We sell rescue equipment from a catalogue to town fire services and works fire brigades. They are asking for a battery multirotor drone that carries two extinguishing canisters to a fire which ladder and hose can't reach, and drops them on it.

1. Volume: 150 a year.
2. Load: two bought canisters, each 160 mm in diameter, 612 mm long plus a 41 mm lid with an eye, and 12 kg, hung by a link of 5 mm wire, 23 mm wide. Each hanging point must take 25 kg, 50 kg in all. Each drops separately, within 1 s of command. Loss of power must not drop one.
3. Endurance: 0.14 h of hover with 50 kg, landing with a fifth of the charge left. Customers own chargers for 66.6 V packs.
4. No single battery fault may keep the aircraft from landing under power.
5. Ready to fly without load: 105 kg at most, so that four people can lift it.
6. Rotors turning: within 4.4 m. Parked, one person rolls it through a 3 m gate. For delivery it may come apart with hand tools, to pass a van door 1.4 m wide and 1.3 m high.
7. Landing at 1.2 m/s with full load, without lasting damage.
8. Outdoor use from -20 to 55 °C, in rain, spray and soot.
9. The crew must be able to make the drives dead at the aircraft, and from outside the rotors' sweep.
10. M6 fixing points under the body for customers' own equipment, 5 kg each.
11. Parts and labour: under €18,000. Spares are sold singly, so few different pieces, please.
12. We are a sheet-metal and machining shop. We can't laminate carbon or glass, and every tool must pay for itself within a year's run.

---

I start with mass, because everything hangs on it. I book 90 kg ready to fly. With 50 kg of load that makes 140 kg. A metal airframe tends to grow, so I size rotors and gear for 147 kg: 147 × 9.81 / 6 = 240 N for each of six rotors.

**How many rotors, and how they park**

Four rotors are the cheapest layout, and within 4.4 m they could even have larger discs. But one stopped motor then means a crash over a fire. Eight survive a failure better, but need two more sets of motor, controller, arm and pod, which the cost aim won't carry. With six, if one stops and its opposite is idled, the other four need 147 × 9.81 / 4 = 361 N each, and each can give 420 N for a short time. That is thrust enough to descend; but the two rotors beside the dead one turn alike and the far two the other way, so heading can't be steered apart from tilt. The controller must hold the aircraft level and let it turn; this must be flown.

The rotors stand on a 1,400 mm radius with 1,120 mm discs, which leaves 280 mm between neighbours and a sweep of 3.92 m. The blades are bought, in carbon, since we can't laminate. Each pair folds inboard over its arm. That brings the parked aircraft to 2.93 by 2.56 m, so the arms need no hinges. A hinge at the body would have to carry 420 N × 0.96 m = 403 N m without play, six times over. Instead each arm plugs into a socket and comes off for the van.

**Drive**

At 2,250 rpm a rotor gives 240 N and takes 13 N m; at 3,000 rpm, 420 N and 23 N m. A direct-drive outrunner rated at 14 N m, with 28 N m peak, covers both without a reducer. The margin in hover is only 7 %, so cooling matters. Whether it lasts at 55 °C must be worked out and measured; if not, the motor must grow. A fan in each pod draws air through the lamp's windows, over the controller's fins and out through the motor, and a finned block on the motor plate stands in the downwash. Lift passes from bell cap to shaft head, through a screwed retainer into the lower of two 6004 bearings, and so into the motor base.

**Arms and frame in metal**

Bought carbon tube would save mass, but I expect to stay under 105 kg without it, so the cost aim settles on aluminium. The arm is 7075 tube, 50.8 by 1.6 mm. Where it leaves its root sleeve it carries 420 N × 0.908 m = 381 N m, and over a section modulus of 2,949 mm³ that is 129 MPa, about a quarter of yield. The sleeve adds 3 mm of wall where the socket pinches. An 8 mm shoulder screw through reamed holes sets the arm upright, and a 6 mm dowel does the same for the pod.

The body is a shallow box: two laser-cut 7075 plates of 2.28 mm, 114 mm apart, on two folded keels and four folded webs. The keels are 5052, because 7075 would crack on the brake. The battery packs stand between them. Sockets, pod clamps, heat sinks, gear pads and keel brackets are sawn from extrusions; at 900 sockets and 1,800 clamps a year the dies should pay back, and milling each from solid would not suit the cost aim.

**A skin without laminate**

The cover and six panels are vacuum-formed ABS, in only two panel patterns. Injection tools for a cover nearly 900 mm across would never pay at 150 a year. The pod shell is different: both halves are the same piece, twelve to an aircraft, 1,800 a year, so that one gets an injection mould.

**Letting go, and only on command**

An electromagnet would drop its load when power fails. I use an 8 mm pin in double shear, pulled by a servo through a crank and rod. Shut, the crank stands at dead centre, so the load can't drive it. Under 25 kg, with a dry link, friction is 245 N × (0.6 + 0.15) = 184 N; on the 8 mm crank that is 1.5 N m, or about 1.7 with the rod's slant, against 3 N m rated. The 160° stroke takes 0.53 s. A thumb lever opens it for loading while the aircraft is dead.

The canisters hang 185 mm fore and aft of the centre. Dropping one leaves 25 × 9.81 × 0.185 = 45 N m, which the four rotors off that axis trim with about 9 N each.

**Coming down**

The canisters' length puts the belly 864 mm above the floor. Four legs with dampers would mean more pieces and more spares. Two bent steel hoops are legs and spring in one. A landing at 1.2 m/s is ½ × 147 × 1.2² = 106 J. Leaving out the dowel holes, I estimate that the pair takes 210 J before it yields, so one hoop alone could nearly take a landing on nose or tail. Hardened 42CrMo4 stores over three times the energy of the same tube in 6061. With a section modulus of 1,717 mm³, yield near 1,000 MPa and 439 mm from skid to saddle, a foot passes on about 3.9 kN before the hoop bends. In an even landing each seat passes that on through its pad to a keel. A bent hoop is changed as a spare.

**Power**

Hover takes about 23 kW, or 345 A. Two 30 Ah packs hold 3,996 Wh. Each has its own 500 A plug, fuse and contactor, so either can carry the aircraft alone. One large pack would be simpler but fails need 4. Copper bars, fuses and contactors sit on one insulated carrier, built and tested on the bench, which slides in through windows in the keels. Each arm has its own 150 A fuse and plug. Its leads run inside the tube, held off bolt and dowel by rubber guides. The compass sits at the nose, 385 mm from the centre, away from these currents. A stop button under the tail and a separate radio receiver break both contactors' control lines, with no software between.

**Building and mending it**

Keels, with their brackets screwed in, go on the belly plate, then rails, power unit, sockets and webs, and the deck closes the box. Gear and releases follow, then the finished arms, panels, packs and cover. Four ring screws free the cover, and the packs lift out after two plugs and four star grips. To take an arm off, the crew removes the cover and the shoulder screw, slackens two pinch screws, and unplugs the power plug and the signal lead at the hub board. That suits delivery and repair, not daily use. A blown fuse is worse: the power unit only slides out past an arm socket, so that arm, its socket with the antenna mast on it, and the two panels beside it must come off first.

**Check against the brief**

- Load: met; 25 kg makes 245 / (2 × 48.8) = 2.5 MPa in each pin and 123 × 75 × 6 / (30 × 6.35²) = 46 MPa in its beam, where 7075 yields near 500. It takes 0.53 s of the 1 s to open, and is held without power.
- Endurance: 3,996 × 0.8 / 23,000 = 0.139 h, which rounds to 0.14 h with nothing spare. The 23 kW is an estimate, so this isn't shown until hover power is measured; if that is higher, the packs must grow. Cold packs give less, so at -20 °C it is missed unless they start warm: each comes with a heated bag, fed by the vehicle, which keeps it at 20 °C until it is fitted, just before take-off. Out of the bag a pack loses about 100 W, and its 13.5 kg cool by half a degree a minute. To be tested, above all in the cold. The packs are 66.6 V, as the chargers need.
- One battery: met on ratings if a pack goes dead; 345 A against 500 A. If a pack shorts, its own protection must cut it off before the good pack's equal fuse blows; to be tested. A faulty pack can't be trusted with that, so each contactor also opens by itself when current runs backward harder than unequal packs or braking drives can push it. That limit can be set up to 400 A, below the fuse's 500 A, and is to be found by test. With a fifth of the charge left, one pack has only about a minute to land; the height from which that is enough must be worked out, and the flight controller made to keep below it.
- Mass: 90 kg booked, and perhaps 97 kg in metal, with the castors' 1.3 kg left on the ground. The second is only 8 % under 105 kg, and a guess, so the need isn't shown to be met: the model's pieces must be summed, and the aircraft weighed. If it is too heavy, weight must come out, with bought carbon tube as a first step.
- Size: met; 3.92 m turning, 2.56 m through the gate when rolled sideways, and up to 1.24 m wide by 1.16 m high without arms.
- Landing: missed with the castors in place; without them missed too until the hoops' dowels are moved, and then still to be drop-tested. An even landing makes 2,800 × 439 / 1,717 = 716 MPa in the plain hoop, but the dowel's 5.5 mm hole lies on top at the saddle, where bending is greatest, and more than doubles that at its edge, past yield. So the dowel must move to the tube's side. The same landing puts about 2.8 kN on each castor, which is rated for 80 kg. Without castors the aircraft lands on their saddles, with 36 mm under the canisters, of which the hoops' flexing takes about 19 mm. So the castors must come off before every flight, and before the canisters are hung, while four people can still lift the aircraft; each hangs on one ball-lock pin, which is pulled by hand. If one skid touches first, a foot can reach the hoop's full 3.9 kN, pull the far hoop saddle down with 3.9 × 439 / 214 = 8.0 kN and push the near one up with 3.9 + 8.0 = 11.9 kN. The saddles' bolts stand 16 mm from the keel's web. In the bare 2.28 mm flange, over the 96 mm that the keel offers there, the pull alone would make 6 × 8,000 × 16 / (96 × 2.28²) = 1,539 MPa, eight times the yield of 5052. So they hold in an 8 mm bracket of 6061, which runs up the web and is screwed to the deck: there even the push makes only 6 × 11,900 × 16 / (96 × 8²) = 186 MPa, against a yield of about 240. Six screws pass it to the web with 2.0 kN each, or 145 MPa on the sheet. The web has no lightening holes between gear and load, and carries 11,900 / (114 × 2.28) = 46 MPa in shear. Hoops, saddles and keels are still to be drop-tested.
- Temperature, rain and soot: to be tested. Vents have water-repellent mesh and the pods drain downward.
- Stops: met; at the aircraft by the button, and from outside the rotors' sweep by the radio stop, whose hand transmitter comes with every aircraft.
- Fixing points: met; four tabs under the belly, each with two M6 clearance holes. There 5 kg makes only 49 / ((26 - 6.6) × 6) = 0.4 MPa.
- Cost: not costed; parts and labour must be priced against €18,000 before release.
- Few different pieces: met in part. The six arms share every piece that we make, but the whole aircraft still has 52 kinds of them.
- Tools and trade: no laminating in house; tool payback not costed; each die and mould has to be set against a year's run first.

One tight spot remains: the heat sink stands 1 mm from the turning motor bell, so that gap must be checked on every pod.

Besides the tests, sums and changes above, one thing holds up the release, and the model that follows doesn't have it: a control law that keeps the aircraft level with a dead rotor. Until that is worked out and flown, a stopped motor can still mean a crash.

design.py (build123d, millimetres) builds the pieces and their assembly, and ends with product, the parts list, where each made piece names the folder of its shop programs. Its other words: bodies: what moves as one, the first standing still; joins: how the copies of a body hold; joints: a tree, each at 0 in the pose drawn; holds_by: the pair that keeps a setting, or hand, or load; loops: pins that close a linkage; followers: pushed along until they touch; cables: drawn only; order: each copy with the way it comes from, and how far; show: about six seconds of the product at work; comes_out: pulls right out; carries: the load of its use; yearly: how many are made in a year; spec: the ratings, loads, sizes and flows of such a product; drives: what moves each axis; tools: tool points with their payload; balances: it walks, flies, swims or balances. Part 1 of 4:

FILE: design.py
"""Six-rotor firefighting drone with two droppable canisters. The nose points to -y."""
from collections import namedtuple
from functools import cache
from math import asin, atan2, cos, degrees, radians, sin, sqrt, tan

from build123d import *


# ---- Layout
ROTOR_R, ARM_Z = 1400, 940
ARM_ANGLES = (0, 60, 120, 180, 240, 300)
SIDE_ANGLES, END_ANGLES = (30, 150, 210, 330), (270, 90)  # the tail repeats the nose
SIDES = (-1, 1)

SHEET = 2.28
BELLY_TOP, DECK_UNDER = 866, 980
BELLY_UNDER, DECK_TOP = BELLY_TOP - SHEET, DECK_UNDER + SHEET
DECK_INSET, BELLY_NOSE_HALF, PACK_WINDOW_PLAY = 10, 133, 2
KEEL_X, KEEL_BOLT_X, KEEL_FLANGE, KEEL_HALF, KEEL_BEND_R = 123, 107, 28, 408, 2.5
KEEL_TOP_Y, KEEL_FOOT_Y = (-270, -55, 55, 270), (-55, 55)
KEEL_WINDOWS = ((0, 140),)  # middle, length
KEEL_WINDOW_H, KEEL_WINDOW_R = 82, 16
BRACKET_W, BRACKET_WALL, BRACKET_L = 24, 8, 96  # in the keels, over the hoop saddles
WEB_HALF, WEB_BOLT_Y, WEB_WINDOWS = 120, (-100, 0, 100), ((-55, 86), (55, 86))
POST_R, POST_AF, POST_THREAD = 370, 12.7, 14

ARM_FACE, SIDE_FACE, CORNER_R = 440, 430, 25  # from the centre to the twelve faces
PANEL_WALL, COVER_WALL = 2.2, 2.2
PANEL_LOW, PANEL_HIGH, PANEL_HALF = -73.5, 87, 218  # seams over and under the arms
ARM_HOLE_R = 31
RIB_HALF, RIB_HIGH, RIB_TOP = 13, 5, 72
LOUVRE_X, LOUVRE_LENGTH, LOUVRE_W, LOUVRE_Y = 68, 94, 11, (-38, 6, 50)
BEAD_R, BEAD_HIGH, BROW_RISE = 12, 4, 16  # the brows over the louvres, and the grille's bars
NOSE_OUT, NOSE_HALF, NOSE_TAPER, NOSE_R, NOSE_THINNING = 8, 150, 6, 20, 0.15
RECESS_HALF, RECESS_LOW, RECESS_HIGH, RECESS_DEEP, RECESS_LEAN, RECESS_R = 112, -46, 68, 12, 32, 9
GRILLE_PITCH, GRILLE_FAN, GRILLE_W, GRILLE_LOW, GRILLE_HIGH = 42, 1, 16, -31, 54
SCREEN, SCREEN_Y = (240, 118, 0.5), 9
COVER_Z, SKIRT_OUT, SKIRT_DRAFT, COVER_BLEND = 1018, 6, 3, 16
SEAL, SEAL_TOP, SEAL_H = 5, 2, 7
ROOF = ((0, 0, SKIRT_DRAFT), (0, 17, 58), (36, 39, 81))  # facets: step inward, height, lean from upright
RIDGE_H, RIDGE_FLAT, RIDGE_HALF, RIDGE_SLOPE, RIDGE_FLANK, RIDGE_TOE = 152, 146, 106, 10.5, 48, 5
TERRACE_H, TERRACE_HALF, TERRACE_END, TERRACE_SLOPE, TERRACE_FLANK, TERRACE_TOE, TERRACE_BLEND = 104, 178, 410, 8, 55, 5.5, 8
PAD_BLEND, SCREW_PAD_R, SCREW_PAD_H, ANTENNA_PAD_R, ANTENNA_PAD_H, ANTENNA_X = 5, 20, 48, 25, 44, 407
ANTENNA_D, ANTENNA_TOP_D, ANTENNA_H, ANTENNA_UNDER, ANTENNA_HOLE, ANTENNA_SQUEEZE = 32, 28, 24, 18, 36, 0.3
TYPE_PLATE, TYPE_PLATE_AT = (36, 26, 0.61), (-66, -14)

ARM_D, ARM_WALL = 50.8, 1.6
ROOT_R = 332  # where tube, sleeve and socket begin
SOCKET_L = ARM_FACE - PANEL_WALL - ROOT_R
SOCKET_BORE, SOCKET_RING_R, SOCKET_HALF, SOCKET_FLANGE, SOCKET_WEB_Y, SOCKET_WEB = 57, 33, 34, 10, 25, 3
SOCKET_TOP, SOCKET_FOOT = DECK_UNDER - ARM_Z, BELLY_TOP - ARM_Z
SOCKET_BOLT_X, SOCKET_TOP_Y, SOCKET_FOOT_Y, CROSS_X = (14, 80), 26, 16, 47
CROSS_D, CROSS_L, CROSS_THREAD, CROSS_BOSS = 8, 80, 11, (14, 21)  # ISO 7379 shoulder screw in reamed holes: it sets the arm upright
PINCH_X, PINCH_Y, PINCH_LUG, PINCH_OUT, SLIT = (28, 66), 40, 11, 46, 3
PANEL_SCREW_Z = (35, -46)
SLEEVE_L, COLLAR_D, SLEEVE_D, SLEEVE_BORE = 160, 60, SOCKET_BORE - 0.05, ARM_D + 0.15

# ---- Motor pods, about the motor's axis and the arm's
POD_R, TAIL_R, TAIL_X, PLATE_TAIL_X = 62, 43, -93, -124  # the inside of the shell
POD_HALF, NECK_HALF, NECK_X, NECK_END_R = 48, 39, (-84, -58), 10
POD_RIM, POD_WAIST = 1.7, 3.3  # the shell's wall
TUBE_NOTCH = ARM_D + 0.8
PLATE = 7.94
CLAMP_X, CLAMP_L, CLAMP_HALF, CLAMP_H, CLAMP_GAP = -89, 54, 35.5, 29, 1
CLAMP_BOLTS = [(x, y * 30.5) for x in (-18, 18) for y in SIDES]
POD_DOWEL = (6, 70)  # through floor, clamps, tube and motor plate: it sets the rotor's axis upright
PLATE_TOP = CLAMP_H + PLATE
TUBE_L = ROTOR_R + CLAMP_X + CLAMP_L / 2 - ROOT_R
SINK_H, SINK_RIB, SINK_FIN, SINK_DEEP, SINK_THREAD = 23, 10, 2, 15, 14
POD_SCREW_Z, POD_SCREW_ANGLE, POD_SCREW_RUN = CLAMP_H + PLATE / 2, 60, (15, 85)
LAMP_D, LAMP_H, LAMP_SEAT, LAMP_SCREW_Y = 121, 11, 5, 53
LENS, PLENUM, FLOOR_OPENING, LAMP_LEAD_AT = (22, 3), (86, 4), 76, (-50, 22)
FAN, FAN_HOLES = (80, 15), 35.75  # standard 80 mm fan
ESC_X, ESC_SIZE, ESC_SCREW_Y, ESC_EAR_H, ESC_GAP, ESC_FINS, ESC_FIN_H = 5.5, (95, 58, 24), 38, 5, 3, 17, 15

# ---- Motors, from the top of the motor plate; their insides
BELL_D, BELL_BORE, BELL_LOW, BELL_TOP = 122, 117, 12, 53
FOOT_D, FOOT_H, FOOT_PCD, SEAT_D, POST_D = 112, 4, 62, 82, 76
STACK_LOW, STACK_TOP, STATOR_D, TEETH, MAGNETS = 13, 43, 111, 24, 28
SHAFT_D, BEARING_D, BEARING_W, SHOULDER_D, INNER_D = 20, 42, 12, 37, 26  # 6004 bearings
LOW_BEARING, TOP_BEARING, WAVE_H, WAVE_STRIP, WAVE_PRESS = 0.2, STACK_TOP - BEARING_W, 2, 0.5, 0.15
HEAD_H, RETAINER_H, RETAINER_PILOT, RETAINER_HOLE, SPACER_BORE = 3, 3, 2, 8.5, 20.2
SHAFT_L = BELL_TOP - LOW_BEARING - RETAINER_PILOT - 0.5
POST_HOLES, POST_HOLE_D, POST_HOLE_R = 8, 9, 30
CAP_H, CAP_WEB, CAP_RIM, CAP_HUB_D = BELL_TOP - STACK_TOP, 5.5, 2, 50
CAP_VENT_R, CAP_VENT_D, CAP_VENTS = 41, 22, 8
PHASE_R, PHASE_ANGLES, PHASE_HOLE, VENT_ANGLES = 46.5, (-20, 0, 20), 10, (40, 60, 100, 120, 140)

# ---- Propellers, 44 inch
PIVOT_Y, HUB_PCD, HUB_H, HUB_W, HUB_PAD, HUB_PAD_H, HUB_SEAT = 36, 36, 10, 30, (48, 41), 18.5, 12
EYE_R, EYE_H, BUSH_D, WASHER_D, WASHER_H, PIVOT_WAVE_H, STRAP = 15, 12, 14, 26, 1.5, 0.9, 4.76
PIVOT_WAVE_SOLID = 0.7
BLADE_Z, STRAP_Z = HUB_H + WASHER_H + EYE_H / 2, HUB_H + 2 * WASHER_H + EYE_H + PIVOT_WAVE_H
BLADE = (  # along the blade, leading edge, trailing edge, pitch, thickness, height of the axis, fullness
    (0, 12, 12, 0, 10, 0, 1), (22, 14.8, 14.8, 0, 11.5, 0, 1), (44, 17, 20, 7, 10, 0, 0.7), (72, 22, 34, 18, 8, 0, 0.3),
    (110, 28, 49, 23, 7, 0, 0), (170, 31, 56, 21, 6.5, -1, 0), (235, 30, 54, 18, 5.5, -4, 0), (300, 27, 49, 16, 4.8, -9, 0),
    (365, 24, 42, 14, 4, -16, 0), (425, 20, 35, 13, 3.5, -25, 0), (475, 14, 29, 12, 3, -34, 0), (505, 7, 25, 11, 2.5, -42, 0),
    (524, -1, 21, 11, 2, -49, 0))
TRAILING_EDGE, CAMBER = 0.9, 0.04
FOLD, OVERFOLD = 90, 1.5

# ---- Landing gear
GEAR_D, SKID_WALL, HOOP_WALL = 44.45, 2, 1.2
SKID_X, SKID_Z, HOOP_Y, HOOP_Z, SPLAY, HOOP_BEND_R = 546, 127, 360, 834, 16.5, 100
SKID_REAR, SKID_FRONT, SKID_BEND_R, SKID_TURN, SKID_TIP = 690, 565, 220, 30, 55
TEE_R, TEE_HALF, TEE_BAR, TEE_SHOULDER, TEE_TOP, TEE_HOLLOW = 25.5, 22.5, 57.15, 28, 80, 22
LEG_SCREW_Z, GEAR_BOLT_Y = (44, 64), 9
GEAR_BORE, GEAR_PLUG = GEAR_D + 0.15, GEAR_D - 2 * HOOP_WALL - 0.25
CASTOR_Y, CASTOR_TOP, CASTOR_HALF, CASTOR_FOOT, CHEEK, LOCK_Z = 440, 79, 15, 17, 8, -36
WHEEL_D, WHEEL_W, TRAIL, STEM_D, STEM_L = 65, 30, 22, 12, 24
CASTOR_PIN = (5, 2 * CASTOR_HALF)  # a ball-lock pin through saddle and stem: once it is pulled, the castor comes out
CASTORS = ((-1, -1, 250), (-1, 1, 220), (1, -1, 190), (1, 1, 190))  # side, end, the way the wheel trails
SADDLE_W, SADDLE_R, SADDLE_EAR, SADDLE_EAR_H, SADDLE_BOLT_Y = 26, 26, 44, 8, 36.5
PAD_TOP, SADDLE_GAP, PAD_HALF, HOOP_DOWEL = BELLY_UNDER - HOOP_Z, 0.3, 18, (5, 14)
SADDLE_TOP, TAB_LOW, TAB_T, TAB_HOLE_Z = PAD_TOP - SADDLE_GAP, -61, 6, (-37, -52)
CAP_DOME, CAP_PLUG = 14, 20

# ---- Canisters and their releases, about the release pin; the releases
CANISTER_Y, CANISTER_D, CANISTER_TOP, CANISTER_LOW, CANISTER_SEAMS = 185, 160, 727, 115, (607, 275, 258)
LID_D, LID_H, RING_R, RING_WIRE, RING_TURN, LINK_R, LINK_WIRE = 122, 41, 13.5, 7, 70, 9, 5
BEAM, BEAM_HALF, BEAM_W, BEAM_BOLT_Y, LEAD_HOLE = 6.35, 120, 48, 12, (-200, 100)
FRAME_TOP, FRAME_LOW, BLOCK_HALF, BLOCK_END = 14, -10, 18, 24
POCKET, POCKET_TOP, POCKET_FLARE, PIN_BUSH_D, PIN_BUSH_L = (25, 7), 11.5, 3, 10, (8, 20)
PIN_D, PIN_SHANK, PIN_Z = 8, 7.88, BELLY_UNDER - BEAM - FRAME_TOP
PIN_TIP, PIN_EYE, PIN_FLAT, CRANK, ROD, ROD_R = -10.5, 33, 6, 8, 40, 5
THROW, LEVER, LEVER_ANGLE = 160, 30, 35
SERVO_Y = PIN_EYE + ROD + CRANK
SERVO_CASE, SERVO_HOLES, SERVO_MID = (38, 40, 20), (48, 10), SERVO_Y + 10  # standard-size servo
WALL_X, WALL_END = (-BLOCK_HALF, -8), SERVO_MID + 40
FRAME_SCREWS = ((10, -14), (-10, 14), (-13, WALL_END - 6))
STROKE = CRANK * (1 - cos(radians(THROW))) + ROD - sqrt(ROD**2 - (CRANK * sin(radians(THROW))) ** 2)

# ---- Supply and electronics
PACK, PACK_Y, PACK_EAR_H = (176, 250, 200), 193, 8
RAIL_X, RAIL_W, RAIL_L, RAIL_H, RAIL_FLOOR, RAIL_SCREW = 62, 32, 270, 19, 11, (74, 95)
KNOB_D, KNOB_H, KNOB_STEM = 32, 14, 92
CARRIER, CARRIER_FOOT, FOOT_X, FOOT_Y, SPACER_STUD = (538, 106, 12.7), 18, (70, 180), 30, 6
BAR, BAR_HALF, BAR_W, MINUS_Y, PAD_Y, PLUS_Y = 3.04, 265, 24, -38, 8, 38
BAR_Z = BELLY_TOP + CARRIER_FOOT + CARRIER[2]
BAR_TOP = BAR_Z + BAR
TERMINAL_X, INPUT_X, INPUT_W, PACK_FUSE_X, LINK_X, STRIP_W, STRIP_Y = 14, (35, 106), 22, 97, 148, 18, (-20, 17)
FUSE_PITCH, FUSE_TAB, LUG_T, LUG_Y = PLUS_Y - PAD_Y, 1, 2, -11
CONTACTOR, CONTACTOR_AT, CONTACTOR_BOSS = (34, 73, 20), (175, (LUG_Y + PLUS_Y) / 2), 10
PACK_PLUG, PACK_PLUG_AT, PACK_PIN_Y, PACK_PLUG_H, PACK_NOSE = (24, 56), (74, -6), 14, 75, (16, 48, 22)
PLUG, PLUG_Y, PIN_Y, PLUG_H, ARM_PLUG_X = (16, 34), -24, 10, 20, (230, 206, -206, -230, -254, 254)  # in the order of the arms
SOCKET_H, LEDGE, LATCH_W, LATCH_T, LATCH_GAP, BARB, CATCH_Z = 36, 3, 8, 2, 1.2, 0.7, 4
GUARD, GUARD_H, GUARD_SKIRT, GUARD_PLAY, GUARD_DRAFT, GUARD_POST_X, GUARD_LEAD_AT = SHEET, 22, 8, 1.5, 3, 188, (0, -12)
TRAY, DAMPER_AT, DAMPER_H = (100, 90), (40, 35), 12
BOARD, BOARD_HOLES, BOARD_AT, STANDOFF_H = (150, 110, 1.6), (70, 50), (-225, -135), 12
BOARD_Z = DECK_UNDER + STANDOFF_H
BOARD_PLUGS = {**{f"arm {a}": (-56 + 10 * k, 47) for k, a in enumerate((180, 240, 120, 300, 0, 60))}, "safety": (4, 47), "stop": (17, 47), "stop receiver": (34, 47), "contactor 1": (51, 47),
               **{name: (-54 + 15 * k, -47) for k, name in enumerate(("radio", "receiver", "radar", "camera", "pin 1", "pin 2", "servo 1", "servo 2"))},
               "supply 1": (-67, 18), "supply 2": (-67, -16), "power 1": (14, 22), "power 2": (14, -12), "motors": (68, 28), "signals": (68, -1), "contactor 2": (68, -24)}
RADIO_AT, CONVERTER_AT, RECEIVER_AT, EAR_Y, EAR_H = (235, 125), ((-215, 115), (-215, 211)), (235, -150), 40, 3
CAMERA_AT, RADAR_AT, STOP_RECEIVER_AT, SWITCH_AT, STOP_AT, MODULE_SCREW_Y = (260, -130), (260, 130), (-250, 130), (-275, -190), (0, 405), 22
COMPASS_AT, COMPASS_PEG_D, COMPASS_PEG_X = (0, -385), 4, 10  # at the nose, far from the busbars and the packs' leads
RADIO_ANTENNA_AT = ((230, -215), (230, 215))
LOOM_HOLES, DECK_LEAD_AT, LOOM_HOLE_D, LEAD_HOLE_D, LENS_HOLE_D = ((-150, -52), (150, -52)), (145, 40), 36, 14, 28
HAND_WINDOW, PACK_PLUG_PLAY = (232, 80, 76), (1, 10)  # middle, width, length; round a pack's plug

# ---- Holes. at: the mouth; along: into the piece; tap: the thread's size, to the depth thread; sink: a countersink's diameter; pitch: if it is fine
Drilled = namedtuple("Drilled", "at along d depth tap thread sink ream pitch", defaults=(0, 0, 0, 0, 0))
PITCH = {3: 0.5, 4: 0.7, 5: 0.8, 6: 1, 8: 1.25}
CORE = {3: 2.5, 4: 3.3, 5: 4.2, 6: 5, 8: 6.8}
CLEAR = {3: 3.4, 4: 4.5, 5: 5.5, 6: 6.6, 8: 9}
CLINCH = {4: (5.4, 7.9, 2), 5: (6.4, 8.7, 2), 6: (8.7, 11, 4)}  # a clinch nut's hole, diameter and height
PRESS, SLIDE = -0.02, 0.02  # what a reamer is under or over a dowel
SINK = 2.24  # ISO 10642 head over its thread
UP, DOWN = (0, 0, 1), (0, 0, -1)
ON_FLOOR, HANGING = (Align.CENTER, Align.CENTER, Align.MIN), (Align.CENTER, Align.CENTER, Align.MAX)


def polar(r, angle, z=0):
    return Vector(r * cos(radians(angle)), r * sin(radians(angle)), z)


def corners(x, y):
    return [(i * x, j * y) for i in SIDES for j in SIDES]


def mirrored(*points):
    """Each point on the left, then on the right."""
    return [(i * x, y) for x, y in points for i in SIDES]


def tapped(at, along, size, thread):
    """A tapped hole, drilled three pitches deeper than its thread."""
    return Drilled(at, along, CORE[size], thread + 3 * PITCH[size], size, thread)


def reamed(at, along, d, depth, fit=0):
    return Drilled(at, along, d - 0.2, depth, ream=d + fit)


def hole_shape(h):
    """What a hole takes away. Its depth is that of the full diameter."""
    r, mouth = (h.ream or h.d) / 2, (h.tap or h.ream or h.d) / 2
    start = [(h.sink / 2, -1), (h.sink / 2, 0), (mouth, h.sink / 2 - mouth)] if h.sink else [(mouth, -1)]
    thread = [(mouth, h.thread), (r, h.thread)] if h.tap else []
    side = [(0, -1), *start, *thread, (r, h.depth), (0, h.depth + r * tan(radians(31)))]
    return Solid.revolve(Face(Wire.make_polygon([(x, 0, z) for x, z in side])), 360, Axis.Z).moved(Plane(h.at, z_dir=h.along).location)


def drill(holes):
    """Cuts a table of holes into the piece that is being built."""
    add([hole_shape(h) for h in holes], mode=Mode.SUBTRACT)


def turned(*points):
    """The half section of a round piece, from (diameter, height) points."""
    with BuildSketch(Plane.XZ) as half:
        Polygon(*[(d / 2, z) for d, z in points], align=None)
    return half.sketch


# ---- Shell

def faceted(facets, blend, inset):
    """A convex body inside the facets (point, outward normal), its edges blended; inset moves its whole skin inward."""
    with BuildPart() as body:
        Box(1200, 1200, 500)
        for point, normal in facets:
            normal = Vector(normal).normalized()
            split(bisect_by=Plane(Vector(point) - normal * blend, z_dir=normal), keep=Keep.BOTTOM)
        offset(amount=blend - inset, kind=Kind.ARC)
    return body.part


def leaning(angle, lean):
    """The normal of a wall that faces toward angle and leans back from upright."""
    return polar(cos(radians(lean)), angle, sin(radians(lean)))


def body_outline(grow=0, nose_half=0):
    """The body's twelve sides from above, with nose and tail if they are given a width."""
    with BuildSketch() as plan:
        RegularPolygon(ARM_FACE + grow, 6, major_radius=False, rotation=30)
        RegularPolygon(SIDE_FACE + grow, 6, major_radius=False, mode=Mode.INTERSECT)
        fillet(plan.vertices(), CORNER_R + grow)
        if nose_half:
            RectangleRounded(2 * (nose_half + grow), 2 * (SIDE_FACE + NOSE_OUT + grow), NOSE_R + grow)
    return plan.sketch


def cover_pad(radius, inset):
    with BuildPart() as pad:
        Cone(radius - PAD_BLEND + 9, radius - PAD_BLEND, 21, align=HANGING)
        offset(amount=PAD_BLEND - inset, kind=Kind.ARC)
    return pad.part


@cache
def canopy(inset):
    """The top cover as a solid, from the lower edge of its skirt: roof, terrace, ridge and the flat pads."""
    roof = [(polar((SIDE_FACE if a % 60 else ARM_FACE) + SKIRT_OUT - step, a, z), leaning(a, lean)) for a in range(0, 360, 30) for step, z, lean in ROOF]
    end, slope = SIDE_FACE + NOSE_OUT + SKIRT_OUT, tan(radians(RIDGE_SLOPE))
    ridge = [((0, 0, RIDGE_FLAT), UP)]
    for j in SIDES:
        ridge += [((0, j * end, 0), leaning(j * 90, 2 * SKIRT_DRAFT)), ((0, 0, RIDGE_H), (0, j * slope, 1))]
        for i in SIDES:
            ridge += [((i * RIDGE_HALF, 0, RIDGE_H), (i * tan(radians(RIDGE_FLANK)), j * slope, 1)),
                      ((i * (NOSE_HALF + SKIRT_OUT), j * (SIDE_FACE - NOSE_R), 0), (i, j * tan(radians(RIDGE_TOE)), tan(radians(3 * SKIRT_DRAFT))))]
    terrace, steep = [], tan(radians(TERRACE_FLANK))
    for j in SIDES:
        fall = j * tan(radians(TERRACE_SLOPE))
        terrace += [((0, 0, TERRACE_H), (0, fall, 1)), ((0, j * TERRACE_END, 0), leaning(j * 90, 20)),
                    *[((i * TERRACE_HALF, 0, TERRACE_H), (i * steep, fall + j * steep * tan(radians(TERRACE_TOE)), 1)) for i in SIDES]]
    with BuildPart() as body:
        add(faceted(roof, COVER_BLEND, inset))
        add(faceted([*terrace, ((0, 0, -20), DOWN)], TERRACE_BLEND, inset))
        add(faceted(ridge, NOSE_R + SKIRT_OUT, inset))
        with Locations(*[polar(POST_R, a, SCREW_PAD_H - PAD_BLEND) for a in SIDE_ANGLES]):
            add(cover_pad(SCREW_PAD_R, inset))
        with Locations(*[(i * ANTENNA_X, 0, ANTENNA_PAD_H - PAD_BLEND) for i in SIDES]):
            add(cover_pad(ANTENNA_PAD_R, inset))
    return body.part


COVER_HOLES = [*[Drilled(polar(POST_R, a, SCREW_PAD_H), DOWN, CLEAR[8], 6) for a in SIDE_ANGLES],
               *[Drilled((i * ANTENNA_X, 0, ANTENNA_PAD_H), DOWN, ANTENNA_HOLE, 6) for i in SIDES]]


def make_top_cover():
    with BuildPart() as cover:
        add(canopy(0))
        add(canopy(COVER_WALL), mode=Mode.SUBTRACT)
        split(bisect_by=Plane.XY)
        drill(COVER_HOLES)
    return cover.part


def bead(length, inset):
    """A round bead along x, raised out of the plane z = 0."""
    axis = Axis((0, 0, BEAD_HIGH - BEAD_R), (1, 0, 0))
    with BuildPart() as body:
        with BuildSketch(Plane.XZ):
            with Locations((0, axis.position.Z)):
                SlotCenterToCenter(length, 2 * (BEAD_R - inset))
                Rectangle(2 * length, 2 * BEAD_R, align=(Align.CENTER, Align.MIN), mode=Mode.SUBTRACT)
        revolve(axis=axis)
    return body.part


@cache
def panel_body(inset, grille):
    """A panel as a solid. It lies on its back: x along the face, y upward from the arms' plane, z outward."""
    with BuildPart() as body:
        with BuildSketch(Plane.XZ):
            with Locations((0, -SIDE_FACE)):
                add(body_outline(-inset))
        extrude(amount=130, both=True)
        if grille:
            nose = [((0, 0, NOSE_OUT + NOSE_THINNING * inset), UP), ((0, 0, -90), DOWN), ((0, 150, 0), (0, 1, 0)), ((0, -150, 0), (0, -1, 0)),
                    *[((i * NOSE_HALF, PANEL_HIGH, -NOSE_R), (i, -tan(radians(NOSE_TAPER)), 0.1)) for i in SIDES]]
            add(faceted(nose, NOSE_R, inset))
            floor, lean = NOSE_OUT - RECESS_DEEP, tan(radians(RECESS_LEAN))
            recess = [((0, 0, floor), DOWN), ((0, 0, 40), UP), ((0, RECESS_HIGH, floor), (0, 1, -lean)), ((0, RECESS_LOW, floor), (0, -1, -lean))]
            for i in SIDES:
                recess += [((i * RECESS_HALF, RECESS_HIGH, floor), (i, -tan(radians(NOSE_TAPER)), -lean)),
                           ((i * (RECESS_HALF - 9), RECESS_HIGH, floor), (i, 1, -1.4 * lean))]
            add(faceted(recess, RECESS_R, -inset), mode=Mode.SUBTRACT)
            with Locations(*[Location(((k + 0.5) * GRILLE_PITCH, (GRILLE_LOW + GRILLE_HIGH) / 2, floor), (0, 0, 90)) for k in range(-2, 2)]):
                add(bead(GRILLE_HIGH - GRILLE_LOW, inset))
        else:
            rib = [((0, 0, RIB_HIGH), UP), ((0, 0, -30), DOWN), ((0, RIB_TOP, 0), (0, 1, 1)), ((0, -120, 0), (0, -1, 0)),
                   *[((i * RIB_HALF, 0, 0), (i, 0, 1)) for i in SIDES]]
            add(faceted(rib, 6, inset))
            with Locations(*[(i * LOUVRE_X, y + BROW_RISE) for i in SIDES for y in LOUVRE_Y]):
                add(bead(LOUVRE_LENGTH - 2 * BEAD_R, inset))
    return body.part


def arm_face(side, across, high):
    """A point on the outside of the face round an arm, in a panel's coordinates, and that face's normal."""
    out, inward = Vector(side * sin(radians(30)), 0, cos(radians(30))), Vector(-side * cos(radians(30)), 0, sin(radians(30)))
    return out * ARM_FACE + inward * across + Vector(0, high, -SIDE_FACE), out


PANEL_HOLES = [Drilled(at, -out, 5.5, 6) for i in SIDES for z in PANEL_SCREW_Z for at, out in [arm_face(i, SOCKET_WEB_Y, z)]]


def panel_openings(grille):
    """What the router cuts out of a panel: the slots, and half a hole for an arm at each end."""
    with BuildSketch() as openings:
        if grille:
            for k in range(-2, 3):
                SlotCenterPoint((k * GRILLE_PITCH, (GRILLE_LOW + GRILLE_HIGH) / 2), (k * (GRILLE_PITCH + GRILLE_FAN), GRILLE_HIGH), GRILLE_W)
        else:
            with Locations(*[(i * LOUVRE_X, y) for i in SIDES for y in LOUVRE_Y]):
                SlotOverall(LOUVRE_LENGTH, LOUVRE_W)
        with Locations(*[(i * (ARM_FACE / 2 + 3), 0) for i in SIDES]):
            Circle(ARM_HOLE_R + 1)
    return openings.sketch


def panel(grille):
    with BuildPart() as skin:
        add(panel_body(0, grille))
        add(panel_body(PANEL_WALL, grille), mode=Mode.SUBTRACT)
        with Locations((0, (PANEL_LOW + PANEL_HIGH) / 2, -20)):
            Box(2 * PANEL_HALF, PANEL_HIGH - PANEL_LOW, 80, mode=Mode.INTERSECT)
        extrude(panel_openings(grille), amount=70, both=True, mode=Mode.SUBTRACT)
        drill(PANEL_HOLES)
    return skin.part


def make_side_panel():
    return panel(grille=False)


def make_grille_panel():
    return panel(grille=True)


def make_vent_screen():
    """Water-repellent mesh behind a panel's slots: air passes, spray and soot do not."""
    with BuildPart() as screen:
        with BuildSketch():
            RectangleRounded(*SCREEN[:2], 8)
        extrude(amount=SCREEN[2])
    return screen.part


def make_type_plate():
    with BuildPart() as plate:
        with BuildSketch():
            RectangleRounded(*TYPE_PLATE[:2], 2)
        extrude(amount=TYPE_PLATE[2])
    return plate.part


# ---- Pod shell

FLANK = 90 + degrees(asin((POD_R - TAIL_R) / -TAIL_X))  # the way that the pod's straight flank faces


def pod_outline(grow=0):
    """The teardrop of a pod from above."""
    head, tail = polar(POD_R + grow, FLANK), polar(TAIL_R + grow, FLANK) + Vector(TAIL_X, 0)
    with BuildSketch() as plan:
        with BuildLine():
            ThreePointArc((head.X, -head.Y), (POD_R + grow, 0), head)
            Line(head, tail)
            ThreePointArc(tail, (TAIL_X - TAIL_R - grow, 0), (tail.X, -tail.Y))
            Line((tail.X, -tail.Y), (head.X, -head.Y))
        make_face()
    return plan.sketch


def pod_screws(grow):
    """Where the shell's screws meet the outline on the +y side, and their way out."""
    flank = [(polar(POD_R + grow, FLANK) + polar(run, FLANK + 90), polar(1, FLANK)) for run in POD_SCREW_RUN]
    return [(polar(POD_R + grow, a), polar(1, a)) for a in (0, POD_SCREW_ANGLE)] + flank


POD_SEAT = POD_WAIST - (POD_WAIST - POD_RIM) * (POD_SCREW_Z / POD_HALF) ** 2
POD_SHELL_HOLES = [Drilled(at + Vector(0, 0, j * POD_SCREW_Z), -out, CLEAR[3], 4, sink=3 * SINK) for at, out in pod_screws(POD_SEAT) for j in SIDES]


def pod_shell_moulding():
    """Half a pod as it leaves the mould; the other half is the same piece turned over."""
    with BuildPart() as shell:
        loft([Pos(0, 0, z) * pod_outline(wall) for z, wall in ((-POD_HALF, POD_RIM), (0, POD_WAIST), (POD_HALF, POD_RIM))])
        extrude(pod_outline(), amount=POD_HALF + 1, both=True, mode=Mode.SUBTRACT)
        split(bisect_by=Plane.XZ, keep=Keep.BOTTOM)
        end = TAIL_X - TAIL_R - POD_WAIST
        with BuildSketch(Plane.XZ):
            neck = ((NECK_X[1] + 2, POD_HALF + 1), (end - 1, POD_HALF + 1), (end - 1, NECK_HALF - NECK_END_R / 2), (end + NECK_END_R, NECK_HALF), (NECK_X[0], NECK_HALF))
            for j in SIDES:
                Polygon(*[(x, j * z) for x, z in neck][::j], align=None)
        extrude(amount=-POD_R - 10, mode=Mode.SUBTRACT)
        with Locations((TAIL_X - TAIL_R, 0, 0)):
            Cylinder(TUBE_NOTCH / 2, 40, rotation=(0, 90, 0), mode=Mode.SUBTRACT)
        drill(POD_SHELL_HOLES[:2])
    return shell.part


def make_pod_shell():
    with BuildPart() as shell:
        add(pod_shell_moulding())
        drill(POD_SHELL_HOLES[2:])
    return shell.part


# ---- Blades, bought: carbon laminate with a solid root. A rotor lifts 240 N at 2250 rpm and 13 N m, and 420 N at 3000 rpm and 23 N m

def camber_line(row, u):
    """The point of a section's mean line at the share u of its chord."""
    x, lead, trail, pitch, _, z, full = row
    y = lead - u * (lead + trail)
    return Vector(x, y, z + y * tan(radians(pitch)) + (1 - full) * CAMBER * (lead + trail) * (4 * u * (1 - u) - 0.8))


def aerofoil(row):
    """One section: an oval at the shank that runs out into a cambered aerofoil with a blunt trailing edge."""
    thick, full = row[4], row[6]
    shares = [(1 - cos(radians(a))) / 2 for a in range(0, 181, 18)]
    half = [(thick - TRAILING_EDGE / 2) * (full * sqrt(u * (1 - u)) + (1 - full) * 1.3 * sqrt(u) * (1 - u)) + u * TRAILING_EDGE / 2 for u in shares]
    back = [camber_line(row, u) + Vector(0, 0, h) for u, h in zip(shares, half)]
    face = [camber_line(row, u) - Vector(0, 0, h) for u, h in zip(shares, half)]
    points = back[::-1] + face[1:]
    return Face(Wire([Edge.make_spline(points, parameters=list(range(len(points)))), Edge.make_line(face[-1], back[-1])]))


@cache
def make_blade_ccw():
    with BuildPart() as blade:
        loft([aerofoil(row) for row in BLADE])
        Cylinder(EYE_R, EYE_H)
        Hole(BUSH_D / 2 + 0.05)
    return blade.part


def make_blade_cw():
    with BuildPart() as blade:
        add(mirror(make_blade_ccw(), Plane.XZ, mode=Mode.PRIVATE))
    return blade.part



LEG_RUN = (HOOP_Z - SKID_Z) / cos(radians(SPLAY))  # from the skid's axis to the hoop's corner
HOOP_HALF = SKID_X - LEG_RUN * sin(radians(SPLAY))


def leg_point(side, run):
    """A point on a leg's axis, in the hoop's coordinates."""
    return Vector(side * (SKID_X - run * sin(radians(SPLAY))), 0, SKID_Z - HOOP_Z + run * cos(radians(SPLAY)))


def gear_tube(path, wall):
    with BuildSketch(Plane(path @ 0, z_dir=path % 0)) as ring:
        Circle(GEAR_D / 2)
        Circle(GEAR_D / 2 - wall, mode=Mode.SUBTRACT)
    return ring.sketch


HOOP_HOLES = [*[Drilled(leg_point(i, run) + Vector(0, -GEAR_D / 2, 0), (0, 1, 0), CLEAR[5], 6) for i in SIDES for run in LEG_SCREW_Z],
              *[Drilled((i * KEEL_BOLT_X, 0, GEAR_D / 2), DOWN, CLEAR[HOOP_DOWEL[0]], 6) for i in SIDES]]


def make_hoop():
    """The two hoops are the gear's spring: they take 210 J, a landing at 1.7 m/s with the full payload, before they yield."""
    with BuildPart() as hoop:
        with BuildLine() as path:
            FilletPolyline(leg_point(-1, TEE_SHOULDER), (-HOOP_HALF, 0, 0), (HOOP_HALF, 0, 0), leg_point(1, TEE_SHOULDER), radius=HOOP_BEND_R)
        sweep(gear_tube(path.wire(), HOOP_WALL), path.wire())
        drill(HOOP_HOLES)
    return hoop.part


SKID_CORNER = Vector(0, -SKID_FRONT - SKID_BEND_R * tan(radians(SKID_TURN / 2)), 0)
SKID_WAY = Vector(0, -cos(radians(SKID_TURN)), sin(radians(SKID_TURN)))
SKID_END = SKID_CORNER + SKID_WAY * (SKID_BEND_R * tan(radians(SKID_TURN / 2)) + SKID_TIP)


def skid_holes(side):
    across = Vector(cos(radians(SPLAY)), 0, side * sin(radians(SPLAY)))
    return [Drilled(Vector(0, j * y + k * GEAR_BOLT_Y, 0) - way * GEAR_D / 2, way, CLEAR[5], GEAR_D + 1)
            for y, way in ((HOOP_Y, across), (CASTOR_Y, Vector(1, 0, 0))) for j in SIDES for k in SIDES]


def make_skid_right():
    with BuildPart() as skid:
        with BuildLine() as path:
            FilletPolyline((0, SKID_REAR, 0), SKID_CORNER, SKID_END, radius=SKID_BEND_R)
        sweep(gear_tube(path.wire(), SKID_WALL), path.wire())
        drill(skid_holes(1))
    return skid.part


def make_skid_left():
    with BuildPart() as skid:
        add(mirror(make_skid_right(), Plane.YZ, mode=Mode.PRIVATE))
    return skid.part


def make_skid_cap():
    """A hollow rubber dome whose plug is squeezed into the tube."""
    plug, wall = GEAR_D - 2 * SKID_WALL + 1.2, 4
    with BuildPart() as cap:
        Cylinder(GEAR_D / 2, CAP_DOME, align=ON_FLOOR)
        fillet(cap.edges().sort_by(Axis.Z)[-1], CAP_DOME - 1)
        revolve(turned((0, 0), (plug, 0), (plug, 3 - CAP_PLUG), (plug - 3, -CAP_PLUG), (0, -CAP_PLUG)))
        hollow = plug - 2 * wall
        revolve(turned((0, -CAP_PLUG), (hollow + 1, -CAP_PLUG), (hollow, 3), (hollow - 12, CAP_DOME - wall), (0, CAP_DOME - wall)), mode=Mode.SUBTRACT)
    return cap.part


# ---- Canisters, bought filled and sealed; about the top of the body

def make_canister():
    r, low = CANISTER_D / 2, CANISTER_LOW - CANISTER_TOP
    with BuildPart() as body:
        Cylinder(r, -low - r, align=HANGING)
        fillet(body.edges().sort_by(Axis.Z)[-1], 3)
        with Locations((0, 0, low + r)):
            Sphere(r)
        for z in CANISTER_SEAMS:
            z -= CANISTER_TOP
            revolve(turned((CANISTER_D + 1, z - 1.5), (CANISTER_D - 2, z), (CANISTER_D + 1, z + 1.5)), mode=Mode.SUBTRACT)
    return body.part


def make_canister_lid():
    with BuildPart() as lid:
        Cylinder(LID_D / 2, LID_H, align=ON_FLOOR)
        fillet(lid.edges().sort_by(Axis.Z)[-1], 4)
    return lid.part


RING_Z = LID_H + 5 + RING_R


def make_canister_eye():
    with BuildPart() as eye:
        with Locations((0, 0, LID_H)):
            Cone(11, 8, 6, align=ON_FLOOR)
        with Locations((0, 0, RING_Z)):
            Torus(RING_R, RING_WIRE / 2, rotation=(90, 0, 0))
    return eye.part


def make_link():
    """It hangs on the release pin, which is its origin."""
    top = (PIN_SHANK + LINK_WIRE) / 2
    low = CANISTER_TOP + RING_Z + RING_R - (RING_WIRE + LINK_WIRE) / 2 - PIN_Z
    with BuildPart() as link:
        with BuildSketch(Plane.XZ, mode=Mode.PRIVATE) as loop:
            with Locations((0, (top + low) / 2)):
                SlotOverall(top - low, 2 * LINK_R, rotation=90)
        path = loop.sketch.wire()
        with BuildSketch(Plane(path @ 0, z_dir=path % 0)):
            Circle(LINK_WIRE / 2)
        sweep(path=path)
    return link.part


# ---- Centre frame

def around(points, angles=ARM_ANGLES):
    """Points given on the arm at 0 degrees, from its root, repeated on every arm."""
    return [Vector(ROOT_R + x, y).rotate(Axis.Z, a) for a in angles for x, y in points]


SOCKET_FOOT_AT = [(x, j * SOCKET_FOOT_Y) for x in SOCKET_BOLT_X for j in SIDES]
SOCKET_TOP_AT = [(x, j * SOCKET_TOP_Y) for x in SOCKET_BOLT_X for j in SIDES]
POST_AT = [polar(POST_R, a) for a in SIDE_ANGLES]
WEB_AT = [Vector(POST_R, y).rotate(Axis.Z, a) for a in SIDE_ANGLES for y in WEB_BOLT_Y]
WEB_TOP_AT = [Vector(POST_R, y).rotate(Axis.Z, a) for a in SIDE_ANGLES for y in WEB_BOLT_Y if y]
SADDLE_AT = [(i * KEEL_BOLT_X, j * HOOP_Y + k * SADDLE_BOLT_Y) for i in SIDES for j in SIDES for k in SIDES]
BEAM_AT = [(i * KEEL_BOLT_X, j * CANISTER_Y + k * BEAM_BOLT_Y) for j in SIDES for i in SIDES for k in SIDES]
KEEL_FOOT_AT = [(i * KEEL_BOLT_X, y) for i in SIDES for y in KEEL_FOOT_Y]
KEEL_TOP_AT = [(i * KEEL_BOLT_X, y) for i in SIDES for y in KEEL_TOP_Y]
PACK_SCREW_AT = corners(KEEL_BOLT_X, PACK_Y)
RAIL_SCREW_AT = [(i * RAIL_SCREW[0], j * PACK_Y + k * RAIL_SCREW[1]) for i in SIDES for j in SIDES for k in SIDES]
CARRIER_SCREW_AT = [at for x in FOOT_X for at in corners(x, FOOT_Y)]
BELLY_MODULE_AT = [(x, y + j * MODULE_SCREW_Y) for x, y in (CAMERA_AT, RADAR_AT, STOP_RECEIVER_AT) for j in SIDES]
DECK_MODULE_AT = [(x, y + j * EAR_Y) for x, y in (RADIO_AT, *CONVERTER_AT, RECEIVER_AT) for j in SIDES]
LEAD_HOLE_AT = [(-j * LEAD_HOLE[0], j * (CANISTER_Y - LEAD_HOLE[1])) for j in SIDES]
DECK_LEAD_HOLE_AT = mirrored(DECK_LEAD_AT, CONTACTOR_AT)
MAST_AT = mirrored((ANTENNA_X, 0))
COMPASS_PEG_AT = [(COMPASS_AT[0] + i * COMPASS_PEG_X, COMPASS_AT[1]) for i in SIDES]
STANDOFF_AT = [(BOARD_AT[0] + x, BOARD_AT[1] + y) for x, y in corners(*BOARD_HOLES)]
KEEL_NUT_Y = ([y for x, y in BEAM_AT + KEEL_FOOT_AT if x > 0], [y for x, y in KEEL_TOP_AT + PACK_SCREW_AT if x > 0])  # in the lower and the upper flange
WEB_NUT_Y = (WEB_BOLT_Y, WEB_BOLT_Y)
BRACKET_SCREW_AT = [(y, z) for y in (-32, 0, 32) for z in (-25, 25)]  # along the keel's web, and up it


def pierce(*patterns):
    """Round holes in the sketch that is being drawn, from (diameter, places) pairs."""
    for d, places in patterns:
        with Locations(*places):
            Circle(d / 2, mode=Mode.SUBTRACT)


def make_belly_plate():
    with BuildPart() as plate:
        with BuildSketch():
            add(body_outline(0, BELLY_NOSE_HALF))
            pierce((CLEAR[6], around(SOCKET_FOOT_AT) + WEB_AT + SADDLE_AT + BEAM_AT + KEEL_FOOT_AT),
                   (CLEAR[4], RAIL_SCREW_AT + CARRIER_SCREW_AT + BELLY_MODULE_AT), (LENS_HOLE_D, [CAMERA_AT, RADAR_AT, STOP_RECEIVER_AT]), (LEAD_HOLE_D, LEAD_HOLE_AT),
                   (12.3, [SWITCH_AT, *RADIO_ANTENNA_AT]), (16.3, [STOP_AT]), (HOOP_DOWEL[0] + 0.2, corners(KEEL_BOLT_X, HOOP_Y)))
        extrude(amount=SHEET)
    return plate.part


def make_deck_plate():
    with BuildPart() as plate:
        with BuildSketch():
            add(body_outline(-DECK_INSET))
            for j in SIDES:
                with Locations((0, j * PACK_Y)):
                    RectangleRounded(PACK[0] + 2 * PACK_WINDOW_PLAY, PACK[1] + 2 * PACK_WINDOW_PLAY, 8, mode=Mode.SUBTRACT)
            with Locations(*mirrored((HAND_WINDOW[0], PLUG_Y))):
                RectangleRounded(*HAND_WINDOW[1:], 10, mode=Mode.SUBTRACT)
            with Locations(*mirrored(PACK_PLUG_AT)):
                RectangleRounded(PACK_PLUG[0] + PACK_PLUG_PLAY[0], PACK_PLUG[1] + PACK_PLUG_PLAY[1], 3, mode=Mode.SUBTRACT)
            pierce((CLEAR[6], around(SOCKET_TOP_AT) + WEB_AT + KEEL_TOP_AT + SADDLE_AT + PACK_SCREW_AT + MAST_AT), (CLEAR[CROSS_D], around([(CROSS_X, 0)])), (12, around([(x, PINCH_Y) for x in PINCH_X])),
                   (CLINCH[4][0], DECK_MODULE_AT), (4.2, STANDOFF_AT), (8, corners(*DAMPER_AT)), (LOOM_HOLE_D, LOOM_HOLES), (LEAD_HOLE_D, DECK_LEAD_HOLE_AT),
                   (COMPASS_PEG_D + 0.3, COMPASS_PEG_AT))
        extrude(amount=SHEET)
    return plate.part


KEEL_H, NUT_INSET = DECK_UNDER - BELLY_TOP, KEEL_X - KEEL_BOLT_X


def channel_windows(table):
    with BuildSketch() as windows:
        for middle, length in table:
            with Locations((middle, 0)):
                RectangleRounded(length, KEEL_WINDOW_H, KEEL_WINDOW_R)
    return windows.sketch


def channel(half, windows, nuts):
    """A folded channel along y, as high as the frame; the outside of its web lies at x = 0."""
    with BuildPart() as folded:
        with BuildSketch(Plane.XZ):
            RectangleRounded(4 * KEEL_FLANGE, KEEL_H, KEEL_BEND_R + SHEET, align=(Align.MAX, Align.CENTER))
            offset(amount=-SHEET, mode=Mode.SUBTRACT)
            Rectangle(2 * KEEL_FLANGE, 2 * KEEL_H, mode=Mode.INTERSECT)
        extrude(amount=half, both=True)
        extrude(Plane.YZ * channel_windows(windows), amount=2 * SHEET, both=True, mode=Mode.SUBTRACT)
        for way, places in zip(SIDES, nuts):
            drill([Drilled((-NUT_INSET, y, way * KEEL_H / 2), (0, 0, -way), CLINCH[6][0], SHEET + 1) for y in places])
    return folded.part


KEEL_BRACKET_HOLES = [*[Drilled((-NUT_INSET, j * HOOP_Y + k * SADDLE_BOLT_Y, way * KEEL_H / 2), (0, 0, -way), CLEAR[6], SHEET + 1) for j in SIDES for k in SIDES for way in SIDES],
                      *[Drilled((0, j * HOOP_Y + y, z), (-1, 0, 0), CLEAR[6], SHEET + 1) for j in SIDES for y, z in BRACKET_SCREW_AT]]


def make_keel():
    """Its web is whole where it carries the shear between gear and load."""
    with BuildPart() as keel:
        add(channel(KEEL_HALF, KEEL_WINDOWS, KEEL_NUT_Y))
        drill(KEEL_BRACKET_HOLES)
    return keel.part


BRACKET_H = KEEL_H - 2 * SHEET - 0.1
BRACKET_HOLES = [*[tapped((-NUT_INSET, k * SADDLE_BOLT_Y, way * BRACKET_H / 2), (0, 0, -way), 6, BRACKET_WALL + 2) for k in SIDES for way in SIDES],
                 *[tapped((-SHEET, y, z), (-1, 0, 0), 6, BRACKET_WALL + 2) for y, z in BRACKET_SCREW_AT]]


def make_keel_bracket():
    """It stands in a keel, over a hoop saddle whose bolts it holds, and takes their load to web and deck. Either end may be up."""
    with BuildPart() as bracket:
        with BuildSketch(Plane.XZ) as shape:
            with Locations((-SHEET, 0)):
                Rectangle(BRACKET_W, BRACKET_H, align=(Align.MAX, Align.CENTER))
            with Locations((-SHEET - BRACKET_WALL, 0)):
                Rectangle(BRACKET_W, BRACKET_H - 2 * BRACKET_WALL, align=(Align.MAX, Align.CENTER), mode=Mode.SUBTRACT)
            fillet([v for v in shape.vertices() if v.X > -SHEET - BRACKET_WALL - 1], KEEL_BEND_R + 0.1)
        extrude(amount=BRACKET_L / 2, both=True)
        drill(BRACKET_HOLES)
    return bracket.part


def make_frame_web():
    """It stands between two arm sockets and keeps the deck's edge from buckling."""
    return channel(WEB_HALF, WEB_WINDOWS, WEB_NUT_Y)


COVER_WASHER = 1
POST_H, MAST_H = COVER_Z + SCREW_PAD_H - COVER_WALL - COVER_WASHER - DECK_TOP, COVER_Z + ANTENNA_PAD_H - ANTENNA_UNDER - DECK_TOP


def hexagon_post(height):
    with BuildPart() as post:
        with BuildSketch():
            RegularPolygon(POST_AF / 2, 6, major_radius=False)
        extrude(amount=height)
        drill([tapped((0, 0, 0), UP, 6, POST_THREAD), tapped((0, 0, height), DOWN, 6, POST_THREAD)])
    return post.part


def make_cover_post():
    return hexagon_post(POST_H)


def make_antenna_mast():
    """The antennas stay on the frame, and the cover lifts off over them."""
    return hexagon_post(MAST_H)


# ---- Arms

def socket_section(bore):
    """The extruded section: a ring with a lug, under a flange and on two webs with screw ports."""
    with BuildSketch() as shape:
        Circle(SOCKET_RING_R)
        with Locations((0, SOCKET_TOP - SOCKET_FLANGE / 2)):
            Rectangle(2 * SOCKET_HALF, SOCKET_FLANGE)
        with Locations((0, SOCKET_TOP - SOCKET_FLANGE)):
            Rectangle(40, 8)
        with Locations((0, SOCKET_FOOT + SOCKET_FLANGE / 2)):
            Rectangle(2 * SOCKET_WEB_Y + SOCKET_WEB, SOCKET_FLANGE)
        for j in SIDES:
            with Locations((j * SOCKET_WEB_Y, SOCKET_FOOT)):
                Rectangle(SOCKET_WEB, -SOCKET_FOOT - 15, align=(Align.CENTER, Align.MIN))
            with Locations((j * SOCKET_WEB_Y, PANEL_SCREW_Z[1])):
                Circle(5)
        with Locations((0, 4 - SOCKET_RING_R)):
            Rectangle(*CROSS_BOSS, align=(Align.CENTER, Align.MAX))
        Rectangle(PINCH_OUT, 2 * PINCH_LUG + SLIT, align=(Align.MIN, Align.CENTER))
        fillet(shape.vertices(), 1.2)
        Circle(bore / 2, mode=Mode.SUBTRACT)
    return shape.sketch


PINCH_SEAT = PINCH_LUG + SLIT / 2
SOCKET_PORTS = [tapped((SOCKET_L, j * SOCKET_WEB_Y, z), (-1, 0, 0), 4, 12) for j in SIDES for z in PANEL_SCREW_Z]
SOCKET_HOLES = [*[Drilled((x, y, SOCKET_TOP), DOWN, CORE[6], SOCKET_FLANGE + 2.5, 6, SOCKET_FLANGE + 2) for x, y in SOCKET_TOP_AT],
                *[tapped((x, y, SOCKET_FOOT), UP, 6, SOCKET_FLANGE + 2) for x, y in SOCKET_FOOT_AT],
                *[Drilled((x, PINCH_Y, PINCH_SEAT), DOWN, CLEAR[6], PINCH_LUG + 0.2) for x in PINCH_X],
                *[Drilled((x, PINCH_Y, -PINCH_SEAT), UP, CORE[6], PINCH_LUG + 2.5, 6, PINCH_LUG + 2) for x in PINCH_X],
                reamed((CROSS_X, 0, SOCKET_TOP), DOWN, CROSS_D, CROSS_L - SHEET + 1), tapped((CROSS_X, 0, -SOCKET_BORE / 2), DOWN, 6, CROSS_BOSS[1] + 3),
                tapped((ANTENNA_X - ROOT_R, 0, SOCKET_TOP), DOWN, 6, SOCKET_TOP - SOCKET_BORE / 2 + 2)]


def make_arm_socket():
    with BuildPart() as socket:
        extrude(Plane.YZ * socket_section(SOCKET_BORE), amount=SOCKET_L, dir=(1, 0, 0))
        Box(SOCKET_L, PINCH_OUT, SLIT, align=(Align.MIN, Align.MIN, Align.CENTER), mode=Mode.SUBTRACT)
        drill([Drilled((SOCKET_L, 0, 0), (-1, 0, 0), SOCKET_BORE - 0.4, 2, sink=SOCKET_BORE + 1.2), *SOCKET_PORTS, *SOCKET_HOLES])
    return socket.part


SLEEVE_PROFILE = [(SLEEVE_D - 2, 0), (SLEEVE_D, 1.7), (SLEEVE_D, SOCKET_L), (COLLAR_D, SOCKET_L), (COLLAR_D, SLEEVE_L - 10), (SLEEVE_BORE + 4, SLEEVE_L)]
SLEEVE_HOLES = [Drilled((-SLEEVE_D / 2, 0, CROSS_X), (1, 0, 0), CLEAR[CROSS_D], SLEEVE_D + 1)]
TUBE_HOLES = [reamed((-ARM_D / 2, 0, z), (1, 0, 0), d, ARM_D + 2, fit) for z, d, fit in ((CROSS_X, CROSS_D, 0), (TUBE_L - CLAMP_L / 2, POD_DOWEL[0], SLIDE))]


def make_root_sleeve():
    with BuildPart() as sleeve:
        revolve(turned(*SLEEVE_PROFILE, (SLEEVE_BORE + 1, SLEEVE_L), (SLEEVE_BORE, SLEEVE_L - 0.5), (SLEEVE_BORE, 0.5), (SLEEVE_BORE + 1, 0)))
        drill(SLEEVE_HOLES)
    return sleeve.part


def make_arm_tube():
    with BuildPart() as tube:
        Cylinder(ARM_D / 2, TUBE_L, align=ON_FLOOR)
        Hole(ARM_D / 2 - ARM_WALL)
        drill(TUBE_HOLES)
    return tube.part


GUIDE_D, GUIDE_T, GUIDE_X, GUIDE_SLIT, POWER_LEAD, SIGNAL_LEAD = ARM_D - 2 * ARM_WALL + 1.2, 5, (4, TUBE_L - 9), 2, (11, 6), (-8, 16)
GUIDE_HOLES = ((8.5, [(j * POWER_LEAD[0], POWER_LEAD[1]) for j in SIDES]), (4.5, [SIGNAL_LEAD]))


def make_lead_guide():
    """A rubber disc in each end of an arm, which keeps the leads off bolt and dowel. The leads go into it sideways, through its slits."""
    with BuildPart() as guide:
        with BuildSketch():
            Circle(GUIDE_D / 2)
            pierce(*GUIDE_HOLES)
            with Locations(*[Location((x, y, 0), (0, 0, degrees(atan2(y, x)))) for _, places in GUIDE_HOLES for x, y in places]):
                Rectangle(GUIDE_D / 2, GUIDE_SLIT, align=(Align.MIN, Align.CENTER), mode=Mode.SUBTRACT)
        extrude(amount=GUIDE_T)
    return guide.part

# ---- Inside the pods

def clamp_section():
    with BuildSketch() as shape:
        with Locations((0, (CLAMP_H + CLAMP_GAP / 2) / 2)):
            RectangleRounded(2 * CLAMP_HALF, CLAMP_H - CLAMP_GAP / 2, 1)
        Circle(ARM_D / 2, mode=Mode.SUBTRACT)
    return shape.sketch


def sink_section():
    gap = (CLAMP_HALF - 1.5 * SINK_RIB - 2 * SINK_FIN) / 3
    with BuildSketch() as shape:
        Rectangle(2 * CLAMP_HALF, SINK_H, align=(Align.CENTER, Align.MIN))
        fillet(shape.vertices().group_by(Axis.Y)[-1], 5)
        with Locations(*[(j * (SINK_RIB / 2 + gap / 2 + k * (gap + SINK_FIN)), SINK_H) for j in SIDES for k in range(3)]):
            SlotOverall(2 * SINK_DEEP, gap, rotation=90, mode=Mode.SUBTRACT)
    return shape.sketch


CLAMP_HOLES = [*[Drilled((x, y, CLAMP_H), DOWN, CLEAR[5], CLAMP_H + 1) for x, y in CLAMP_BOLTS], reamed((0, 0, CLAMP_H), DOWN, POD_DOWEL[0], CLAMP_H - ARM_D / 2 + 2, SLIDE)]
SINK_HOLES = [hole for x, y in CLAMP_BOLTS for hole in (Drilled((x, y, 0), UP, CLEAR[5], SINK_H - SINK_THREAD), tapped((x, y, 0), UP, 5, SINK_H + 2))]


def make_pod_clamp():
    with BuildPart() as clamp:
        extrude(Plane.YZ * clamp_section(), amount=CLAMP_L / 2, both=True)
        drill(CLAMP_HOLES)
    return clamp.part


def make_heat_sink():
    """It cools the motor plate in the downwash, and is the nut of the pod's four bolts."""
    with BuildPart() as sink:
        extrude(Plane.YZ * sink_section(), amount=CLAMP_L / 2, both=True)
        drill(SINK_HOLES)
    return sink.part


def both_flanks(screws):
    return screws + [(Vector(at.X, -at.Y), Vector(out.X, -out.Y)) for at, out in screws[1:]]


PLATE_PLAY = 0.05
FOOT_AT = [polar(FOOT_PCD / 2, a) for a in range(45, 360, 90)]
HUB_AT = [polar(HUB_PCD / 2, a) for a in range(45, 360, 90)]
PHASE_AT = [polar(PHASE_R, a) for a in PHASE_ANGLES]
# A fan draws air through the lamp's windows and blows it over the controller's fins; it leaves by these holes, through the motor
VENT_AT = [polar(PHASE_R, j * a) for a in VENT_ANGLES for j in SIDES]
POST_HOLE_AT = [polar(POST_HOLE_R, (k + 0.5) * 360 / POST_HOLES) for k in range(POST_HOLES)]
POD_PLATE_HOLES = [*[Drilled((CLAMP_X + x, y, 0), UP, CLEAR[5], PLATE + 1) for x, y in CLAMP_BOLTS],
                   *[tapped(at + Vector(0, 0, PLATE / 2), -out, 3, 6.5) for at, out in both_flanks(pod_screws(-PLATE_PLAY))]]
MOTOR_PLATE_HOLES = [*POD_PLATE_HOLES, *[Drilled(at, UP, CLEAR[6], PLATE + 1, sink=6 * SINK) for at in FOOT_AT], *[Drilled(at, UP, PHASE_HOLE, PLATE + 1, sink=PHASE_HOLE + 1.5) for at in PHASE_AT],
                     *[tapped((ESC_X, j * ESC_SCREW_Y, 0), UP, 4, PLATE + 1.5) for j in SIDES], reamed((CLAMP_X, 0, 0), UP, POD_DOWEL[0], PLATE + 2, SLIDE)]
POD_FLOOR_HOLES = [*POD_PLATE_HOLES, *[tapped((x, y, 0), UP, 4, PLATE + 1.5) for x, y in [(0, j * LAMP_SCREW_Y) for j in SIDES] + corners(FAN_HOLES, FAN_HOLES)],
                   Drilled((*LAMP_LEAD_AT, 0), UP, CLEAR[5], PLATE + 1), reamed((CLAMP_X, 0, 0), UP, POD_DOWEL[0], PLATE + 2, PRESS)]
MOTOR_PLATE_OPENINGS, POD_FLOOR_OPENINGS = ((SHOULDER_D, [(0, 0)]), (PHASE_HOLE, VENT_AT), (POST_HOLE_D - 1, POST_HOLE_AT)), ((FLOOR_OPENING, [(0, 0)]),)


def pod_plate_blank(openings):
    with BuildSketch() as blank:
        add(pod_outline(-PLATE_PLAY))
        split(bisect_by=Plane.YZ.offset(PLATE_TAIL_X))
        pierce(*openings)
    return blank.sketch


def make_motor_plate():
    with BuildPart() as plate:
        extrude(pod_plate_blank(MOTOR_PLATE_OPENINGS), amount=PLATE, dir=UP)
        drill(MOTOR_PLATE_HOLES)
    return plate.part


def make_pod_floor():
    with BuildPart() as plate:
        extrude(pod_plate_blank(POD_FLOOR_OPENINGS), amount=PLATE, dir=UP)
        drill(POD_FLOOR_HOLES)
    return plate.part


# ---- Motors

BASE_OUTSIDE = [(POST_D - 1.6, STACK_TOP), (POST_D, STACK_TOP - 0.8), (POST_D, STACK_LOW), (SEAT_D, STACK_LOW), (SEAT_D, FOOT_H), (FOOT_D - 1, FOOT_H), (FOOT_D, FOOT_H - 0.5), (FOOT_D, 0)]
BASE_TOP_SEAT = [(BEARING_D + 1, STACK_TOP), (BEARING_D, STACK_TOP - 0.5), (BEARING_D, TOP_BEARING - WAVE_H), (SHOULDER_D, TOP_BEARING - WAVE_H)]
BASE_LOW_SEAT = [(BEARING_D + 1, 0), (BEARING_D, 0.5), (BEARING_D, LOW_BEARING + BEARING_W), (SHOULDER_D, LOW_BEARING + BEARING_W)]
FOOT_THREAD = 14
